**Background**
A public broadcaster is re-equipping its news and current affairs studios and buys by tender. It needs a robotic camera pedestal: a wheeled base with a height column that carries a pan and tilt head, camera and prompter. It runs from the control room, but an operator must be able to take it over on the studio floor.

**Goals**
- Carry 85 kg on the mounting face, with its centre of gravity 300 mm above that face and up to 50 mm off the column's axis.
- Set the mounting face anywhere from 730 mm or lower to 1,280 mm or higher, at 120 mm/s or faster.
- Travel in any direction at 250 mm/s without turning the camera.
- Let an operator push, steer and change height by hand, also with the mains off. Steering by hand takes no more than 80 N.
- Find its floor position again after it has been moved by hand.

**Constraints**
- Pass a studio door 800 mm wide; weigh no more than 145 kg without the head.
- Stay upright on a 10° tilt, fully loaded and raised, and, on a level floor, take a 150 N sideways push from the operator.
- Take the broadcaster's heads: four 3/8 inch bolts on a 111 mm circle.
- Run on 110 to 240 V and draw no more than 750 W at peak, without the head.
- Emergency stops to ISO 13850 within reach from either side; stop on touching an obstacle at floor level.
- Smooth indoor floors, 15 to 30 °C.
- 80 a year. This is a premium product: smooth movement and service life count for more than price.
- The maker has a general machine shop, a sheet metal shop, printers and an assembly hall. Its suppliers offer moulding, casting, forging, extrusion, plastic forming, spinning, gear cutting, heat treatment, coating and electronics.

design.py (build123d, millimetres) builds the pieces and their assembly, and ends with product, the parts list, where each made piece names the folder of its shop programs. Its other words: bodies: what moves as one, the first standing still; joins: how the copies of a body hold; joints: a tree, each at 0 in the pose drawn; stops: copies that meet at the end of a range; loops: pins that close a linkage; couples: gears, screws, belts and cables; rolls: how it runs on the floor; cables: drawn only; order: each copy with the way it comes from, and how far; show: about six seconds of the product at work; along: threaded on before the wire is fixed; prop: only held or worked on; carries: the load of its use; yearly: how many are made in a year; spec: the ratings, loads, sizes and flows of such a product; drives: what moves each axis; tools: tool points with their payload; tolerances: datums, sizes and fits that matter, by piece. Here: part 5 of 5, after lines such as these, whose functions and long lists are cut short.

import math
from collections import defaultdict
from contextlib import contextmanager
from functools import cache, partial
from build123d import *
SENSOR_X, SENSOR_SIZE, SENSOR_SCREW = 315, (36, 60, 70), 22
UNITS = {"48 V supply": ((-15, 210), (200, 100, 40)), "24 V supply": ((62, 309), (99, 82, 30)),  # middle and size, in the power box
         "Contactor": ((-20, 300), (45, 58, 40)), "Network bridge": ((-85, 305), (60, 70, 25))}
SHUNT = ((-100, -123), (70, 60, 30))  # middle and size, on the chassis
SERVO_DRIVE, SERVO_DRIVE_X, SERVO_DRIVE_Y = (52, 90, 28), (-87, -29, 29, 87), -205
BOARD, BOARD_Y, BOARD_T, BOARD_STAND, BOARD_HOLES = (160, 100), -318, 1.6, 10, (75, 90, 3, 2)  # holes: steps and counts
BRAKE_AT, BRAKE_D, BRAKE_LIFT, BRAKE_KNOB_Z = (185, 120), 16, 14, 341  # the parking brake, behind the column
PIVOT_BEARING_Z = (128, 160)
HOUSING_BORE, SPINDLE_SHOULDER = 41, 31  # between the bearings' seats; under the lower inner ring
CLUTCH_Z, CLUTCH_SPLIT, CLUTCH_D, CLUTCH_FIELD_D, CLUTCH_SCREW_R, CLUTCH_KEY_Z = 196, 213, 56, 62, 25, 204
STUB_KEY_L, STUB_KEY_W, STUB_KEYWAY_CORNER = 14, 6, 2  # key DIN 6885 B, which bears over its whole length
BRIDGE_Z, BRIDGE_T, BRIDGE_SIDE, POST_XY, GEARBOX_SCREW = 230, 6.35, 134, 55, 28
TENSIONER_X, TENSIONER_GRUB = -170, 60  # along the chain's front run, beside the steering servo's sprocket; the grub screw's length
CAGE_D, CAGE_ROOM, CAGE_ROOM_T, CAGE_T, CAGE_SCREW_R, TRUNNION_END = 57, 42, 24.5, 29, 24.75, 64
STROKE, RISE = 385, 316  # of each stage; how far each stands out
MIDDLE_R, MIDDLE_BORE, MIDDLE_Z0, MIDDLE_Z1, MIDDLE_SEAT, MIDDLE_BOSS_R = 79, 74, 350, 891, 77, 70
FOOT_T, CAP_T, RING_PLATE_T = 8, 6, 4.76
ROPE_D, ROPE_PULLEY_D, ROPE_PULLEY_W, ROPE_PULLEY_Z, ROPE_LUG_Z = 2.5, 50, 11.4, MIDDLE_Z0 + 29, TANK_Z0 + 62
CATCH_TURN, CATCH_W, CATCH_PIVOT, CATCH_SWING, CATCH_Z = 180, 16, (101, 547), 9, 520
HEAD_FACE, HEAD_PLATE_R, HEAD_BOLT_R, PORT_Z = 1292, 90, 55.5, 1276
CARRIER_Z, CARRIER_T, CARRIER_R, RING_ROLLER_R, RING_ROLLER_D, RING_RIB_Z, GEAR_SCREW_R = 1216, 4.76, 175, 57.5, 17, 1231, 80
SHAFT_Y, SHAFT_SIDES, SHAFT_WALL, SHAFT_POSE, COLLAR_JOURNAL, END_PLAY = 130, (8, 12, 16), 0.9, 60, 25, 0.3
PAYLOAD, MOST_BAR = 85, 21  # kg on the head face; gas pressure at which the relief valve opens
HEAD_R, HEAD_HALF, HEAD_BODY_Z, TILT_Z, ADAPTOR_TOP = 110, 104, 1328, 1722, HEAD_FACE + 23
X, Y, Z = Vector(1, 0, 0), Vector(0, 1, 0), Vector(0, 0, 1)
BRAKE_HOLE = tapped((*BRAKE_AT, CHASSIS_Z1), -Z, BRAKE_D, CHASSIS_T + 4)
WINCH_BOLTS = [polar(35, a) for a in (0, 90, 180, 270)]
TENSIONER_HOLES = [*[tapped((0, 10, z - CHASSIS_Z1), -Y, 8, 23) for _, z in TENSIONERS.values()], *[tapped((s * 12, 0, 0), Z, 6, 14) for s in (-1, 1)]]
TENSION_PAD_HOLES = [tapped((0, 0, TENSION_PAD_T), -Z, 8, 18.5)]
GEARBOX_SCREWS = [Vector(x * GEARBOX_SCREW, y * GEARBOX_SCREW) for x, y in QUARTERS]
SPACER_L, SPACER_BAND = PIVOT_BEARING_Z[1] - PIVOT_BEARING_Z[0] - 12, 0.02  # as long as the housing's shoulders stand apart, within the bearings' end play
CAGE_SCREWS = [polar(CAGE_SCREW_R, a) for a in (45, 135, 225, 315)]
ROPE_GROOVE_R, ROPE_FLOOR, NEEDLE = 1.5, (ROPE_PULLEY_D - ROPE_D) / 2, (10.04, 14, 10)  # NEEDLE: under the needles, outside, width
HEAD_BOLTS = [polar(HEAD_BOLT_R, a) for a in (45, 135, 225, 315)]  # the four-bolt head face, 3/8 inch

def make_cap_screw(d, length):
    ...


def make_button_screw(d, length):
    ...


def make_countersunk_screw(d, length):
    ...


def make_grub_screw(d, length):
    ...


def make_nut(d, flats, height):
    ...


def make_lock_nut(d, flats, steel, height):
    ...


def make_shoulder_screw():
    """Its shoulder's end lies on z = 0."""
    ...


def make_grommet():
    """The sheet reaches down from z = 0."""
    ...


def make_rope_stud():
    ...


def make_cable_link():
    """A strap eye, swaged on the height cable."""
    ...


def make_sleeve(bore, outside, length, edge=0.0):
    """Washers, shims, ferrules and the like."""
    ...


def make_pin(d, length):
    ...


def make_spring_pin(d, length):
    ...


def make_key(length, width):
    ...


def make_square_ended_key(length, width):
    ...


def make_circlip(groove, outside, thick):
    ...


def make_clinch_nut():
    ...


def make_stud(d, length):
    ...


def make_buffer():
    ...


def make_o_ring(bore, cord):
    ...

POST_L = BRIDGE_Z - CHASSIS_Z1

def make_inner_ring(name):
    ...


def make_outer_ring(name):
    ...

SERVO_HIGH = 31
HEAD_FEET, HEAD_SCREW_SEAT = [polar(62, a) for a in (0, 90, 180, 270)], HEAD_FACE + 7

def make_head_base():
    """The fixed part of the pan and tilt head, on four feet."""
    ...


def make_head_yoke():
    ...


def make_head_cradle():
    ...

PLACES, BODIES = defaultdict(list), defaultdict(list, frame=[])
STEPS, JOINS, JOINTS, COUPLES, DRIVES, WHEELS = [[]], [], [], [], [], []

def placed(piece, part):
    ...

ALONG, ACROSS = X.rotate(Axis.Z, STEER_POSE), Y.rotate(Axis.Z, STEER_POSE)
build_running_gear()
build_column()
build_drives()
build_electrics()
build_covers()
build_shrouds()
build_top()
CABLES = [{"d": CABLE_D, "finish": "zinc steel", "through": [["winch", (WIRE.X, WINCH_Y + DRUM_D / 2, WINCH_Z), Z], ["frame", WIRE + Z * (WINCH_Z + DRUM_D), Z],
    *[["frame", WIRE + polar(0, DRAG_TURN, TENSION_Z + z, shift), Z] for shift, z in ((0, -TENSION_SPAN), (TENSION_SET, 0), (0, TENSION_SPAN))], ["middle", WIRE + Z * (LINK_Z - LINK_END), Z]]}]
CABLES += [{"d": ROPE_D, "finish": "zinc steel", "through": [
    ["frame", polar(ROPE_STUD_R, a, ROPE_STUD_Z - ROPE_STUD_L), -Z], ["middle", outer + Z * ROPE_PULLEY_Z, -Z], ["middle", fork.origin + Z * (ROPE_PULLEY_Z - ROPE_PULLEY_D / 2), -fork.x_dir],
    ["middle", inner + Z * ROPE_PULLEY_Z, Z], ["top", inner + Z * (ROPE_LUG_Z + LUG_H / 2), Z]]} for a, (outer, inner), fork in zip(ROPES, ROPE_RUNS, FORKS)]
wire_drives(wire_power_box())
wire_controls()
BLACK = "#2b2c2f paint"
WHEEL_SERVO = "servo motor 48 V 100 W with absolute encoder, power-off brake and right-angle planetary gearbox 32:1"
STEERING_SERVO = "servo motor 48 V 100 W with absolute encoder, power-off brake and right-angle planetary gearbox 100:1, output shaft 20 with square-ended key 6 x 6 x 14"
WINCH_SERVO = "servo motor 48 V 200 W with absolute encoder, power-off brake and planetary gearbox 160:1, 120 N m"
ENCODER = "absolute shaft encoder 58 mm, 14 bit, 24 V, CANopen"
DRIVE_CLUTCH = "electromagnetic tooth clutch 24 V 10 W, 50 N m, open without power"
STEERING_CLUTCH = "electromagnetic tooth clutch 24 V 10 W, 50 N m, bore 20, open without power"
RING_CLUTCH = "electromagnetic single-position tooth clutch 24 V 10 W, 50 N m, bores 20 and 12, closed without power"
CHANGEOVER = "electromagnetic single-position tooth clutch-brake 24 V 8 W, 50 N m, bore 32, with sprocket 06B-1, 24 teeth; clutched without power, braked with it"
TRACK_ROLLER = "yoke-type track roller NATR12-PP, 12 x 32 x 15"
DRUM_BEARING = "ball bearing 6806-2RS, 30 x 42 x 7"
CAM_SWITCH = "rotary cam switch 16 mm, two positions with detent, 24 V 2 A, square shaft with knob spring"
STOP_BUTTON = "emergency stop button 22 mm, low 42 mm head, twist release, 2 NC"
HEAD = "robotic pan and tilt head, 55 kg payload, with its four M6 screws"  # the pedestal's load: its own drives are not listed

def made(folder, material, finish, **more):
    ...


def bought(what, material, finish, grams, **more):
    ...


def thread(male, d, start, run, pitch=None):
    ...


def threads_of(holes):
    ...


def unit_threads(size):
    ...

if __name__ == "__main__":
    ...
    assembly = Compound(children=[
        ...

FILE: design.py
        *placed("Head screw", make_cap_screw(6, 25)),  # Head screw
        *placed("Head base", make_head_base()),  # Head base
        *placed("Head yoke", make_head_yoke()),  # Head yoke
        *placed("Head cradle", make_head_cradle()),  # Head cradle
        *placed("Head bolt", make_cap_screw(9.525, 44.45)),  # Head bolt
        *placed("Key 4x4x14", make_key(14, 4)),  # Key 4x4x14
        *placed("Key 6x6x14", make_square_ended_key(STUB_KEY_L, STUB_KEY_W)),  # Key 6x6x14
        *placed("Circlip 12", make_circlip(11.5, 16, 1)),  # Circlip 12
        *placed("Hardened dowel 8x40", make_pin(8, 40)),  # Hardened dowel 8x40
        *placed("Hardened dowel 10x20", make_pin(10, 20)),  # Hardened dowel 10x20
        *placed("Needle bearing", make_sleeve(*NEEDLE, 0.3)),  # Needle bearing
        *placed("Shoulder screw", make_shoulder_screw()),  # Shoulder screw
        *placed("Grommet", make_grommet()),  # Grommet
        *placed("Cable link", make_cable_link()),  # Cable link
        *placed("Rope stud", make_rope_stud()),  # Rope stud
        *placed("Spring pin 4x20", make_spring_pin(4, 20)),  # Spring pin 4x20
        *placed("Spring pin 4x26", make_spring_pin(4, 26)),  # Spring pin 4x26
        *placed("Spring pin 3x20", make_spring_pin(3, 20)),  # Spring pin 3x20
        *placed("Bearing NATR12 inner", make_inner_ring("NATR12")),  # Bearing NATR12 inner
        *placed("Bearing NATR12 outer", make_outer_ring("NATR12")),  # Bearing NATR12 outer
        *placed("Bearing 6005 inner", make_inner_ring("6005")),  # Bearing 6005 inner
        *placed("Bearing 6005 outer", make_outer_ring("6005")),  # Bearing 6005 outer
        *placed("Bearing 6004 inner", make_inner_ring("6004")),  # Bearing 6004 inner
        *placed("Bearing 6004 outer", make_outer_ring("6004")),  # Bearing 6004 outer
        *placed("Bearing 6001 inner", make_inner_ring("6001")),  # Bearing 6001 inner
        *placed("Bearing 6001 outer", make_outer_ring("6001")),  # Bearing 6001 outer
        *placed("Bearing 6802 inner", make_inner_ring("6802")),  # Bearing 6802 inner
        *placed("Bearing 6802 outer", make_outer_ring("6802")),  # Bearing 6802 outer
        *placed("Bearing 6806 inner", make_inner_ring("6806")),  # Bearing 6806 inner
        *placed("Bearing 6806 outer", make_outer_ring("6806")),  # Bearing 6806 outer
        *placed("Dowel 4x16", make_pin(4, 16)),  # Dowel 4x16
        *placed("Dowel 6x20", make_pin(6, 20)),  # Dowel 6x20
        *placed("Dowel 6x40", make_pin(6, 40)),  # Dowel 6x40
        *placed("Dowel 8x50", make_pin(8, 50)),  # Dowel 8x50
        *placed("Rope ferrule", make_sleeve(ROPE_D, 5.4, 8)),  # Rope ferrule
        *placed("O-ring 66x3.5", make_o_ring(66, 3.5)),  # O-ring 66x3.5
        *placed("Buffer", make_buffer()),  # Buffer
        *placed("Wave washer M8", make_sleeve(8.4, 16, 0.5)),  # Wave washer M8
        *placed("Clinch nut M5", make_clinch_nut()),  # Clinch nut M5
        *placed("Clinch stud M5x12", make_stud(5, 12)),  # Clinch stud M5x12
        *placed("Clinch standoff M3x10", make_sleeve(3, 4.2, BOARD_STAND)),  # Clinch standoff M3x10
        *placed("Lock nut M3", make_lock_nut(3, 5.5, 2.4, 4)),  # Lock nut M3
        *placed("Lock nut M4", make_lock_nut(4, 7, 3.2, 5)),  # Lock nut M4
        *placed("Lock nut M5", make_lock_nut(5, 8, 4.7, 6.2)),  # Lock nut M5
        *placed("Nut M4", make_nut(4, 7, 3.2)),  # Nut M4
        *placed("Nut M5", make_nut(5, 8, 4.7)),  # Nut M5
        *placed("Nut M8", make_nut(8, 13, 6.8)),  # Nut M8
        *placed("Grub screw M4x8", make_grub_screw(4, 8)),  # Grub screw M4x8
        *placed("Grub screw M8x60", make_grub_screw(8, TENSIONER_GRUB)),  # Grub screw M8x60
        *placed("Button screw M3x6", make_button_screw(3, 6)),  # Button screw M3x6
        *placed("Button screw M3x10", make_button_screw(3, 10)),  # Button screw M3x10
        *placed("Button screw M4x8", make_button_screw(4, 8)),  # Button screw M4x8
        *placed("Button screw M4x10", make_button_screw(4, 10)),  # Button screw M4x10
        *placed("Button screw M4x12", make_button_screw(4, 12)),  # Button screw M4x12
        *placed("Button screw M5x12", make_button_screw(5, 12)),  # Button screw M5x12
        *placed("Button screw M5x16", make_button_screw(5, 16)),  # Button screw M5x16
        *placed("Button screw M8x25", make_button_screw(8, 25)),  # Button screw M8x25
        *placed("Cap screw M4x8", make_cap_screw(4, 8)),  # Cap screw M4x8
        *placed("Cap screw M4x25", make_cap_screw(4, 25)),  # Cap screw M4x25
        *placed("Cap screw M4x30", make_cap_screw(4, 30)),  # Cap screw M4x30
        *placed("Cap screw M4x65", make_cap_screw(4, 65)),  # Cap screw M4x65
        *placed("Cap screw M5x16", make_cap_screw(5, 16)),  # Cap screw M5x16
        *placed("Cap screw M5x20", make_cap_screw(5, 20)),  # Cap screw M5x20
        *placed("Cap screw M5x25", make_cap_screw(5, 25)),  # Cap screw M5x25
        *placed("Cap screw M5x40", make_cap_screw(5, 40)),  # Cap screw M5x40
        *placed("Cap screw M5x50", make_cap_screw(5, 50)),  # Cap screw M5x50
        *placed("Cap screw M6x16", make_cap_screw(6, 16)),  # Cap screw M6x16
        *placed("Cap screw M6x20", make_cap_screw(6, 20)),  # Cap screw M6x20
        *placed("Cap screw M6x30", make_cap_screw(6, 30)),  # Cap screw M6x30
        *placed("Cap screw M6x35", make_cap_screw(6, 35)),  # Cap screw M6x35
        *placed("Cap screw M8x20", make_cap_screw(8, 20)),  # Cap screw M8x20
        *placed("Cap screw M8x35", make_cap_screw(8, 35)),  # Cap screw M8x35
        *placed("Countersunk screw M4x12", make_countersunk_screw(4, 12)),  # Countersunk screw M4x12
        *placed("Countersunk screw M4x25", make_countersunk_screw(4, 25)),  # Countersunk screw M4x25
        *placed("Countersunk screw M5x16", make_countersunk_screw(5, 16)),  # Countersunk screw M5x16
        *placed("Countersunk screw M5x20", make_countersunk_screw(5, 20)),  # Countersunk screw M5x20
        *placed("Countersunk screw M5x50", make_countersunk_screw(5, 50)),  # Countersunk screw M5x50
        *placed("Countersunk screw M6x16", make_countersunk_screw(6, 16)),  # Countersunk screw M6x16
        *placed("Countersunk screw M6x30", make_countersunk_screw(6, 30)),  # Countersunk screw M6x30
    ])

product = {
    "name": "Robotic studio camera pedestal",
    "yearly": 80,
    "pieces": {
        "Chassis": made("chassis", "aluminium 6061-T6", "aluminium", threads=threads_of([BRAKE_HOLE])),
        "Base cover": made("base_cover", "ABS", "#2b2c2f plastic"),
        "Corner skirt A": made("corner_skirt_a", "mild steel S235", BLACK),
        "Corner skirt B": made("corner_skirt_b", "mild steel S235", BLACK),
        "Side panel": made("side_panel", "mild steel S235", BLACK),
        "Front panel": made("front_panel", "mild steel S235", BLACK),
        "Rear panel": made("rear_panel", "mild steel S235", BLACK),
        "Handle": made("handle", "mild steel S235", BLACK),
        "Mode knob": made("mode_knob", "ABS", "#2b2c2f plastic"),
        "Cable clamp": made("cable_clamp", "PETG", "#2b2c2f plastic"),
        "Power tray": made("power_tray", "galvanised steel DX51D", "zinc steel"),
        "Control tray": made("control_tray", "galvanised steel DX51D", "zinc steel"),
        "Side bracket": made("side_bracket", "galvanised steel DX51D", "zinc steel"),
        "Cover bracket": made("cover_bracket", "galvanised steel DX51D", "zinc steel"),
        "Cable rail": made("cable_rail", "galvanised steel DX51D", "zinc steel"),
        "Gearbox block": made("gearbox_block", "aluminium 6061-T6", "aluminium"),
        "Outer block": made("outer_block", "aluminium 6061-T6", "aluminium"),
        "Winch drum": made("winch_drum", "steel C45", "blackened steel"),
        "Tensioner post": made("tensioner_post", "aluminium 6061-T6", "aluminium", threads=threads_of(TENSIONER_HOLES)),
        "Tension pad": made("tension_pad", "acetal (POM)", "white plastic", threads=threads_of(TENSION_PAD_HOLES)),
        "Motor bridge": made("motor_bridge", "mild steel S235", "zinc steel"),
        "Control board": made("control_board", "FR4", "green plastic"),
        "Pivot housing": made("pivot_housing", "aluminium 6061-T6", "aluminium"),
        "Drive spindle": made("drive_spindle", "steel C45", "blackened steel"),
        "Free spindle": made("free_spindle", "steel C45", "blackened steel"),
        "Drive shaft": made("drive_shaft", "steel C45", "steel"),
        "Half shaft": made("half_shaft", "steel C45", "steel"),
        "Gear case": made("gear_case", "aluminium 6061-T6", "aluminium"),
        "Differential cage": made("differential_cage", "steel C45", "steel"),
        "Drive hub": made("drive_hub", "aluminium 6061-T6", "aluminium"),
        "Free hub": made("free_hub", "aluminium 6061-T6", "aluminium"),
        "Free yoke": made("free_yoke", "aluminium 6061-T6", "aluminium"),
        "Free axle": made("free_axle", "steel C45", "blackened steel"),
        "Fixed tube": made("fixed_tube", "aluminium 6063-T6", "aluminium"),
        "Top ring": made("top_ring", "mild steel S235", BLACK),
        "Shaft plate": made("shaft_plate", "mild steel S235", "zinc steel"),
        "Roller axle": made("roller_axle", "steel C45", "blackened steel"),
        "Track": made("track", "tool steel O1", "polished steel"),
        "Middle tube": made("middle_tube", "aluminium 6063-T6", BLACK),
        "Stage cover": made("stage_cover", "ABS", BLACK),
        "Middle foot": made("middle_foot", "aluminium 6061-T6", "aluminium"),
        "Rope pulley": made("rope_pulley", "steel C45", "blackened steel"),
        "Middle cap": made("middle_cap", "aluminium 6061-T6", BLACK),
        "Cable block": made("cable_block", "aluminium 6061-T6", BLACK),
        "Tank tube": made("tank_tube", "aluminium 6063-T6", BLACK),
        "Rope lug": made("rope_lug", "aluminium 6061-T6", BLACK),
        "Tank plug": made("tank_plug", "aluminium 6061-T6", "aluminium"),
        "Gland ring": made("gland_ring", "aluminium 6061-T6", "aluminium"),
        "Ram rod": made("ram_rod", "structural steel S355", "chrome"),
        "Rod cap": made("rod_cap", "mild steel S235", "steel"),
        "Lower shroud": made("lower_shroud", "ABS", "#2b2c2f plastic"),
        "Upper shroud": made("upper_shroud", "ABS", "#2b2c2f plastic"),
        "Lower shroud boss": made("lower_shroud_boss", "ABS", "#2b2c2f plastic"),
        "Upper shroud boss": made("upper_shroud_boss", "ABS", "#2b2c2f plastic"),
        "Lower shroud cover": made("lower_shroud_cover", "ABS", BLACK),
        "Upper shroud cover": made("upper_shroud_cover", "ABS", BLACK),
        "Stem bush": made("stem_bush", "ABS", "#2b2c2f plastic"),
        "Catch": made("catch", "aluminium 6061-T6", "#e2321f paint"),
        "Head plate": made("head_plate", "aluminium 6061-T6", BLACK),
        "Weight tray": made("weight_tray", "aluminium A356", BLACK),
        "Trim weight": made("trim_weight", "mild steel S235", BLACK),
        "Steering hub": made("steering_hub", "aluminium 5052-H32", BLACK),
        "Spoke": made("spoke", "aluminium 6061-T6", BLACK),
        "Steering ring": made("steering_ring", "aluminium 6063-T6", BLACK),
        "Direction marker": made("direction_marker", "ABS", "#e2321f plastic", flexible=True),
        "Carrier plate": made("carrier_plate", "aluminium 5052-H32", "black anodised aluminium"),
        "Roller post": made("roller_post", "stainless steel 303", "stainless steel"),
        "Ring roller": made("ring_roller", "acetal (POM)", "white plastic"),
        "Ring gear": made("ring_gear", "aluminium 6061-T6", "aluminium"),
        "Top pulley": made("top_pulley", "aluminium 6061-T6", "aluminium"),
        "Bottom pulley": made("bottom_pulley", "aluminium 6061-T6", "aluminium"),
        "Shaft rod": made("shaft_rod", "steel C45", "blackened steel"),
        "Shaft middle tube": made("shaft_middle_tube", "mild steel S235", "blackened steel"),
        "Shaft lower tube": made("shaft_lower_tube", "mild steel S235", "blackened steel"),
        "Small liner": made("small_liner", "phosphor bronze", "bronze"),
        "Large liner": made("large_liner", "phosphor bronze", "bronze"),
        "Small collar": made("small_collar", "phosphor bronze", BLACK),
        "Large collar": made("large_collar", "phosphor bronze", "bronze"),
        "Pivot spacer": made("pivot_spacer", "free-cutting steel 11SMnPb30", "blackened steel"),
        "Wheel servo case": bought(WHEEL_SERVO, "aluminium", "black paint", 2850, threads=[thread(False, 6, p - Z * SERVO_HIGH, Z * 14) for p in GEARBOX_SCREWS]),
        "Wheel servo output": bought(WHEEL_SERVO, "steel", "steel", 50),
        "Steering servo case": bought(STEERING_SERVO, "aluminium", "black paint", 3050, threads=[thread(False, 6, p - Z * SERVO_HIGH, Z * 14) for p in GEARBOX_SCREWS]),
        "Steering servo output": bought(STEERING_SERVO, "steel", "steel", 135),
        "Steering encoder case": bought(ENCODER, "aluminium", "aluminium", 330, threads=[thread(False, 6, p, Z * 12) for p in GEARBOX_SCREWS]),
        "Steering encoder output": bought(ENCODER, "steel", "steel", 50),
        "Winch servo case": bought(WINCH_SERVO, "aluminium", "black paint", 4500, threads=[thread(False, 6, (0, p.X, p.Y), X * -16) for p in WINCH_BOLTS]),
        "Winch servo output": bought(WINCH_SERVO, "steel", "steel", 190),
        "Drive clutch field": bought(DRIVE_CLUTCH, "steel", "zinc steel", 300, threads=[thread(False, 4, (0, s * CLUTCH_SCREW_R, BRIDGE_Z), Z * -9) for s in (-1, 1)]),
        "Drive clutch rotor": bought(DRIVE_CLUTCH, "steel", "steel", 340),
        "Steering clutch field": bought(STEERING_CLUTCH, "steel", "zinc steel", 260, threads=[thread(False, 4, (0, s * CLUTCH_SCREW_R, BRIDGE_Z), Z * -9) for s in (-1, 1)]),
        "Steering clutch rotor": bought(STEERING_CLUTCH, "steel", "steel", 330),
        "Ring clutch field": bought(RING_CLUTCH, "steel", "zinc steel", 260, threads=[thread(False, 4, (0, s * CLUTCH_SCREW_R, BRIDGE_Z), Z * -9) for s in (-1, 1)]),
        "Ring clutch rotor": bought(RING_CLUTCH, "steel", "steel", 150),
        "Ring clutch armature": bought(RING_CLUTCH, "steel", "steel", 210),
        "Changeover field": bought(CHANGEOVER, "steel", "zinc steel", 420),
        "Changeover rotor": bought(CHANGEOVER, "steel", "steel", 240),
        "Changeover sprocket": bought(CHANGEOVER, "steel", "steel", 160),
        "Bevel pinion": bought("bevel gear module 2, 20 teeth, 2:1, bore 12, hardened", "steel", "blackened steel", 105),
        "Crown wheel": bought("bevel gear module 2, 40 teeth, 2:1, bored and tapped to order, hardened", "steel", "blackened steel", 365, threads=[thread(False, 4, p + Z * CAGE_T, Z * 8) for p in CAGE_SCREWS]),
        "Side gear": bought("mitre gear module 1.5, 18 teeth, bore 12, hardened", "steel", "blackened steel", 25),
        "Planet gear": bought("mitre gear module 1.5, 18 teeth, bore 8, hardened", "steel", "blackened steel", 24),
        "Sprocket": bought("sprocket 06B-1, 24 teeth, plain bore 32", "steel", "steel", 220),
        "Locking bush": bought("keyless locking bush 25 x 32 with one central nut, 150 N m", "steel", "blackened steel", 70),
        "Steering chain": bought("roller chain 06B-1, simplex, 236 pitches, closed with a riveted link", "steel", "grey steel", 920),
        "Clutch pulley": bought("timing pulley HTD 5M, 72 teeth, 15 mm belt, bore 56, recess 64", "aluminium", "aluminium", 420),
        "Bottom belt": bought("timing belt round-tooth 5 mm, high-power grade, 15 wide, endless, 810 long, 162 teeth", "rubber", "black rubber", 42, flexible=True),
        "Top belt": bought("timing belt round-tooth 5 mm, high-power grade, 9 wide, endless, 600 long, 120 teeth", "rubber", "black rubber", 19, flexible=True),
        "Tyre": bought("polyurethane tyre 125 x 32, bore 100, for bonding", "TPU", "dark grey rubber", 165),
        "Flanged bush": bought("flanged bronze bush 12 x 15 x 10", "bronze", "bronze", 6),
        "Bridge post": bought("male-female hexagon standoff M8 x 80 + 14, 13 across flats, steel", "steel", "zinc steel", 90, threads=[thread(True, 8, (0, 0, 0), Z * -14), thread(False, 8, (0, 0, POST_L), Z * -16)]),
        "Tank mesh": bought("knitted aluminium mesh sleeve 70 x 58 x 546", "aluminium", "aluminium", 80),
        "Rod mesh": bought("knitted aluminium mesh plug 38 x 408, squeezed to 37 in its bore", "aluminium", "aluminium", 50),
        "Ram seal": bought("low-friction polyurethane lip seal for a 42 to 49 mm rod, 60 outside, 25 bar", "TPU", "blue rubber", 9, flexible=True),
        "Ram buffer": bought("polyurethane buffer ring 57.5 x 50.5 x 6, 90 Shore A", "TPU", "yellow rubber", 4),
        "Relief valve": bought("relief valve M6 with thread sealant, 21 bar", "brass", "brass", 12, threads=[thread(True, 6, (0, 0, 0), Z * -6)]),
        "Pressure gauge": bought("miniature pressure gauge 27 mm, 0 to 25 bar, back entry M10x1 with thread sealant", "brass", "black plastic", 30, threads=[thread(True, 10, (0, 0, 0), Z * -9, 1)]),
        "Fill valve": bought("tyre-type tank valve M10x1 with thread sealant and sealing cap", "brass", "nickel", 18, threads=[thread(True, 10, (0, 0, 0), Z * -9, 1)]),

        "Drag knob": bought("lobed knob 32 mm, M8 x 50 with nylon tip", "steel", "black plastic", 36, threads=[thread(True, 8, (0, 0, 2), Z * 40)]),
        "Brake foot": bought("levelling foot M16 x 325 with a 40 mm rubber pad, its end turned and cross-drilled to order", "steel", "zinc steel", 540, threads=[thread(True, BRAKE_D, (0, 0, BRAKE_KNOB_Z), Z * -311)]),
        "Brake knob": bought("lobed knob 40 mm, plain bore 12, cross-drilled", "PA6", "black plastic", 25),
        "Bumper strip": bought("pressure-sensitive safety edge 28 x 4, self-adhesive, 287 long", "rubber", "#2b2c2f rubber", 35),
        "Corner bumper": bought("pressure-sensitive safety edge 28 x 4, self-adhesive, 426 long", "rubber", "#2b2c2f rubber", 52),
        "48 V supply": bought("enclosed power supply 100-240 V to 48 V, 12.5 A, 600 W", "aluminium", "aluminium", 1300, threads=unit_threads(UNITS["48 V supply"][1])),
        "24 V supply": bought("enclosed power supply 100-240 V to 24 V, 3.2 A, 75 W", "aluminium", "aluminium", 300, threads=unit_threads(UNITS["24 V supply"][1])),
        "Contactor": bought("safety contactor, 24 V coil 3 W, two poles 48 V DC 25 A and two poles 250 V AC", "aluminium", "grey plastic", 260, threads=unit_threads(UNITS["Contactor"][1])),
        "Network bridge": bought("five-port Ethernet switch 24 V 3 W", "aluminium", "blue paint", 180, threads=unit_threads(UNITS["Network bridge"][1])),
        "Shunt regulator": bought("shunt regulator for a 48 V rail, 150 W, with its resistor", "aluminium", "dark grey paint", 300, threads=unit_threads(SHUNT[1])),
        "Servo drive": bought("servo drive 48 V, 8 A, 16 A peak, CANopen, with brake output", "aluminium", "dark grey paint", 220, threads=unit_threads(SERVO_DRIVE)),
        "Datum sensor": bought("optical floor target sensor 24 V 2 W", "aluminium", "black plastic", 220, threads=[thread(False, 4, (0, s * SENSOR_SCREW, 0), Z * -10) for s in (-1, 1)]),
        "Tension sensor": bought("three-roller rope tension sensor for 4 mm rope, 2.5 kN, 24 V, output 0 to 10 V", "aluminium", "black anodised aluminium", 110),
        "Mains inlet": bought("locking mains inlet, D size, 250 V 16 A", "PA6", "blue plastic", 18),
        "Mains outlet": bought("locking mains outlet, D size, 250 V 16 A", "PA6", "grey plastic", 18),
        "Network socket": bought("RJ45 feed-through socket, D size, category 6", "zinc", "nickel", 25),
        "Mains switch": bought("two-pole mains push switch 16 mm, 250 V 10 A", "PA6", "black plastic", 14, threads=[thread(True, 16, (0, 0, 0), Z * -12, 1)]),
        "Fuse holder": bought("panel fuse holder 16 mm with fuse T 10 A 250 V", "PA6", "black plastic", 12, threads=[thread(True, 16, (0, 0, 0), Z * -12, 1)]),
        "Warning lamp": bought("LED pilot lamp 16 mm, amber, 24 V 0.5 W", "PC", "#f59a23 plastic", 8, threads=[thread(True, 16, (0, 0, 0), Z * -12, 1)]),
        "Release button": bought("push button 16 mm, 1 NO, 24 V 1 A", "PA6", "black plastic", 10, threads=[thread(True, 16, (0, 0, 0), Z * -12, 1)]),
        "Panel nut M16": bought("panel nut M16x1", "brass", "nickel", 4, threads=[thread(False, 16, (0, 0, 0), Z * 4, 1)]),
        "Cam switch body": bought(CAM_SWITCH, "PA6", "grey plastic", 60, threads=[thread(True, 16, (0, 0, 5), Z * -7, 1)]),
        "Cam switch shaft": bought(CAM_SWITCH, "steel", "steel", 12),
        "Stop button body": bought(STOP_BUTTON, "PA6", "#d5d7d8 plastic", 14, threads=[thread(True, 22, (0, 0, -0.5), Z * -12.5, 1.5)]),
        "Stop button head": bought(STOP_BUTTON, "PA6", "#e8453c plastic", 14),
        "Stop button nut": bought(STOP_BUTTON, "PA6", "grey plastic", 4, threads=[thread(False, 22, (0, 0, 0), Z * 6, 1.5)]),
        "Stop button contacts": bought(STOP_BUTTON, "PA6", "grey plastic", 28),
        "Stop legend": bought("yellow legend disc for a 22 mm stop button, 64 mm", "PC", "#f4e01e plastic", 3),
        "Earth tag": bought("ring terminal M5", "copper", "tin", 1),
        "Head adaptor": bought("four-bolt head adaptor, 3/8-16 UNC to M6", "aluminium", "#d6d6da paint", 1650, threads=[thread(False, 9.525, p + Z * HEAD_FACE, Z * 15, 1.588) for p in HEAD_BOLTS]),
        "Head screw": {"bought": "ISO4762 M6x25", "prop": True},
        "Head base": bought(HEAD, "aluminium", "#d6d6da paint", 700, prop=True, threads=[thread(False, 6, p + Z * ADAPTOR_TOP, Z * 14) for p in HEAD_FEET]),
        "Head yoke": bought(HEAD, "aluminium", "#d6d6da paint", 19800, prop=True),
        "Head cradle": bought(HEAD, "aluminium", "#d6d6da paint", 4000, prop=True),
        "Head bolt": bought("socket cap screw 3/8-16 UNC x 1 3/4", "steel", "blackened steel", 33, threads=[thread(True, 9.525, (0, 0, -12), Z * -32.45, 1.588)]),
        "Key 4x4x14": bought("parallel key DIN 6885 A 4 x 4 x 14", "steel", "steel", 1.7),
        "Key 6x6x14": bought("square-ended parallel key DIN 6885 B 6 x 6 x 14, steel C45", "steel C45", "steel", 4),
        "Circlip 12": bought("shaft circlip DIN 471 12 x 1", "spring steel", "blackened steel", 0.5, flexible=True),
        "Hardened dowel 8x40": bought("hardened dowel pin 8 m6 x 40, steel, ISO 8734", "hardened steel, 60 HRC", "ground steel", 15.8),
        "Hardened dowel 10x20": bought("hardened dowel pin 10 m6 x 20, steel, ISO 8734", "hardened steel, 60 HRC", "ground steel", 12.3),
        "Needle bearing": bought("drawn cup needle bearing HK1010, 10 x 14 x 10", "case-hardened sheet steel", "bright steel", 4.1),
        "Shoulder screw": bought("shoulder screw 6 x 2, M5, 12.9", "alloy steel 12.9", "blackened steel", 4.2, threads=[thread(True, 5, (0, 0, 0), Z * -9.5)]),
        "Grommet": bought("rubber grommet for an 8 mm hole, 8 x 5, 1.5 mm panel", "rubber", "black rubber", 0.5, flexible=True),
        "Cable link": bought("strap eye terminal with 8 mm hole, swaged on a 4 mm wire rope", "stainless steel 316", "stainless steel", 30),
        "Rope stud": bought("threaded terminal M4, swaged on a 2.5 mm wire rope", "stainless steel 316", "stainless steel", 5, threads=[thread(True, 4, (0, 0, 13), Z * -25)]),
        "Spring pin 4x20": bought("slotted spring pin ISO 8752 4 x 20", "spring steel", "blackened steel", 1.3),
        "Spring pin 4x26": bought("slotted spring pin ISO 8752 4 x 26", "spring steel", "blackened steel", 1.7),
        "Spring pin 3x20": bought("slotted spring pin ISO 8752 3 x 20", "spring steel", "blackened steel", 0.7),
        "Bearing NATR12 inner": bought(TRACK_ROLLER, "steel", "steel", 20),
        "Bearing NATR12 outer": bought(TRACK_ROLLER, "steel", "steel", 46),
        "Bearing 6005 inner": {"bought": "BEARING 6005"},
        "Bearing 6005 outer": {"bought": "BEARING 6005"},
        "Bearing 6004 inner": {"bought": "BEARING 6004"},
        "Bearing 6004 outer": {"bought": "BEARING 6004"},
        "Bearing 6001 inner": {"bought": "BEARING 6001"},
        "Bearing 6001 outer": {"bought": "BEARING 6001"},
        "Bearing 6802 inner": {"bought": "BEARING 6802"},
        "Bearing 6802 outer": {"bought": "BEARING 6802"},
        "Bearing 6806 inner": bought(DRUM_BEARING, "steel", "steel", 7),
        "Bearing 6806 outer": bought(DRUM_BEARING, "steel", "steel", 19),
        "Dowel 4x16": {"bought": "ISO2338 4x16"},
        "Dowel 6x20": {"bought": "ISO2338 6x20"},
        "Dowel 6x40": {"bought": "ISO2338 6x40"},
        "Dowel 8x50": {"bought": "ISO2338 8x50"},
        "Rope ferrule": bought("steel stop sleeve, swaged on a 2.5 mm wire rope", "steel", "zinc steel", 1.1),
        "O-ring 66x3.5": {"bought": "ORING 66x3.5"},
        "Buffer": {"bought": "FOOT 10x3"},
        "Wave washer M8": {"bought": "DIN137 M8"},
        "Clinch nut M5": {"bought": "CLINCH M5"},
        "Clinch stud M5x12": {"bought": "STUD M5x12"},
        "Clinch standoff M3x10": {"bought": "STANDOFF M3x10"},
        "Lock nut M3": {"bought": "ISO10511 M3"},
        "Lock nut M4": {"bought": "ISO10511 M4"},
        "Lock nut M5": {"bought": "ISO7040 M5"},
        "Nut M4": {"bought": "ISO4032 M4"},
        "Nut M5": {"bought": "ISO4032 M5"},
        "Nut M8": {"bought": "ISO4032 M8"},
        "Grub screw M4x8": {"bought": "ISO4026 M4x8"},
        "Grub screw M8x60": {"bought": "ISO4026 M8x60"},
        "Button screw M3x6": {"bought": "ISO7380 M3x6", "finish": "blackened steel"},
        "Button screw M3x10": {"bought": "ISO7380 M3x10", "finish": "blackened steel"},
        "Button screw M4x8": {"bought": "ISO7380 M4x8", "finish": "blackened steel"},
        "Button screw M4x10": {"bought": "ISO7380 M4x10", "finish": "blackened steel"},
        "Button screw M4x12": {"bought": "ISO7380 M4x12", "finish": "blackened steel"},
        "Button screw M5x12": {"bought": "ISO7380 M5x12", "finish": "blackened steel"},
        "Button screw M5x16": {"bought": "ISO7380 M5x16", "finish": "blackened steel"},
        "Button screw M8x25": {"bought": "ISO7380 M8x25", "finish": "blackened steel"},
        "Cap screw M4x8": {"bought": "ISO4762 M4x8", "finish": "blackened steel"},
        "Cap screw M4x25": {"bought": "ISO4762 M4x25", "finish": "blackened steel"},
        "Cap screw M4x30": {"bought": "ISO4762 M4x30", "finish": "blackened steel"},
        "Cap screw M4x65": {"bought": "ISO4762 M4x65", "finish": "blackened steel"},
        "Cap screw M5x16": {"bought": "ISO4762 M5x16", "finish": "blackened steel"},
        "Cap screw M5x20": {"bought": "ISO4762 M5x20", "finish": "blackened steel"},
        "Cap screw M5x25": {"bought": "ISO4762 M5x25", "finish": "blackened steel"},
        "Cap screw M5x40": {"bought": "ISO4762 M5x40", "finish": "blackened steel"},
        "Cap screw M5x50": {"bought": "ISO4762 M5x50", "finish": "blackened steel"},
        "Cap screw M6x16": {"bought": "ISO4762 M6x16", "finish": "blackened steel"},
        "Cap screw M6x20": {"bought": "ISO4762 M6x20", "finish": "blackened steel"},
        "Cap screw M6x30": {"bought": "ISO4762 M6x30", "finish": "blackened steel"},
        "Cap screw M6x35": {"bought": "ISO4762 M6x35", "finish": "blackened steel"},
        "Cap screw M8x20": {"bought": "ISO4762 M8x20", "finish": "blackened steel"},
        "Cap screw M8x35": {"bought": "ISO4762 M8x35", "finish": "blackened steel"},
        "Countersunk screw M4x12": {"bought": "ISO10642 M4x12", "finish": "blackened steel"},
        "Countersunk screw M4x25": {"bought": "ISO10642 M4x25", "finish": "blackened steel"},
        "Countersunk screw M5x16": {"bought": "ISO10642 M5x16", "finish": "blackened steel"},
        "Countersunk screw M5x20": {"bought": "ISO10642 M5x20", "finish": "blackened steel"},
        "Countersunk screw M5x50": {"bought": "ISO10642 M5x50", "finish": "blackened steel"},
        "Countersunk screw M6x16": {"bought": "ISO10642 M6x16", "finish": "blackened steel"},
        "Countersunk screw M6x30": {"bought": "ISO10642 M6x30", "finish": "blackened steel"},
    },
    "bodies": BODIES,
    "joins": JOINS,
    "joints": JOINTS,
    "stops": [{"joint": "height", "at": -RISE, "between": ["Buffer-1", "Top ring-1"]}, {"joint": "height", "at": STROKE - RISE, "between": ["Ram rod-1", "Ram buffer-1"]},
              *[{"joint": "catch", "at": end, "between": ["Catch-1", "Fixed tube-1"]} for end in (0, CATCH_SWING)]],
    "loops": [{"between": ["shaft middle", "middle"], "at": [0, SHAFT_Y, MIDDLE_Z1 + CAP_T / 2], "axis": Z}, {"between": ["shaft rod", "top"], "at": [0, SHAFT_Y, CARRIER_Z + 2.5], "axis": Z}],
    "couples": COUPLES,
    "rolls": {"along": ALONG, "wheels": WHEELS},
    "drives": DRIVES,
    "tools": [{"on": "Head plate-1", "at": [0, 0, HEAD_FACE], "payload_kg": PAYLOAD}],
    # Rails
    #   Mains, 110 to 240 V, 750 W peak: inlet, T 10 A fuse in the live core, two-pole switch, both supplies and the auxiliary outlet (1.5 mm2).
    #     The head's outlet goes through the contactor. The outlets' leads are 2 x 1 mm2. Earth goes to its own stud in the power tray, on to the rear panel's, and from there to both outlets.
    #   48 V, 12.5 A: 48 V supply, contactor, four servo drives in a chain (red, 2 x 2.5 mm2). All four motors at their rating would take 13.4 A;
    #     the winch needs at most 27% of its own in use, which leaves 9.5 A. A shunt regulator on the first drive burns what braking gives back.
    #   24 V, 3.2 A: 24 V supply to the network bridge and the control board (red, 2 x 0.75 mm2), which makes 5 V, 0.5 A and 3.3 V for its logic. All loads at once take 3 A.
    # Loads (a servo's orange hybrid cable carries its phases, 4 x 1 mm2, its brake and its encoder; the drives give 8 A, 16 A peak)
    #   Rear left wheel servo, 2.7 A, 8 A peak: drive 1.   Steering servo, 2.7 A, 8 A peak: drive 2.
    #   Winch servo, 5.3 A, 16 A peak: drive 3.            Front right wheel servo, 2.7 A, 8 A peak: drive 4.
    #   Each brake and motor encoder: its own drive's brake output and encoder input. The drives share one four-core bus with the board (violet): CAN, ground and 24 V.
    #   Tension sensor, 0.03 A: the bus's 24 V and the analogue input, both at drive 3 (grey). It also tells when the catch or the drag knob holds the column.
    #   Two drive clutches, the steering clutch and the ring clutch, 0.42 A each, two changeover units, 0.33 A each, and three lamps: the board's low-side switches (grey, one plug each).
    #   Steering encoder: 24 V and CAN from the board. Datum sensors, mode and changeover knobs, release button: the board's inputs (grey).
    #   Bumper: eight strips plugged end to end, one lead to the board's input with its sensitivity trimmer.
    #   Stop buttons: in series with the contactor's coil, so either cuts the 48 V rail and the head's outlet, and the brakes close; the 24 V rail keeps the drive and steering clutches in.
    #   Network: two panel sockets and the board to the bridge (blue, category 6). There is no fan.
    "cables": CABLES,
    "order": STEPS[0],
    "show": [{"move": {"roll": 400, "height": -200, "pan": 35}, "seconds": 2.5},
             {"move": {"steer": 90, "height": -RISE, "tilt": 20}, "seconds": 1.5},
             {"move": {"steer": 0, "height": STROKE - RISE, "pan": -35, "tilt": -15}, "seconds": 3},
             {"move": {"roll": 0, "height": 0, "pan": 0, "tilt": 0}, "seconds": 2}],
    "tolerances": {"Pivot spacer": {"datums": [[SPINDLE_SHOULDER / 2 - 1, 0, -SPACER_L / 2]], "features": [{"at": [SPINDLE_SHOULDER / 2 - 1, 0, SPACER_L / 2], "place": SPACER_BAND}]},
                   "Pivot housing": {"features": [{"at": [HOUSING_BORE / 2 + 1, 0, PIVOT_BEARING_Z[1] - z], "place": SPACER_BAND} for z in (0, SPACER_L)]}},
    "carries": [{"on": ["Head plate-1"], "newtons": round(PAYLOAD * 9.81)}],
    "spec": {"grams": 130000, "size": [780, 780, None], "volts": 230, "watts": 750,  # the mass is the pedestal's, without a head
             "loads": [{"in": "Tank tube-1", "bar": MOST_BAR}, {"in": "Ram rod-1", "bar": MOST_BAR}], "mates": [["Head plate-1", f"PCD {2 * HEAD_BOLT_R:g}"]]},
}
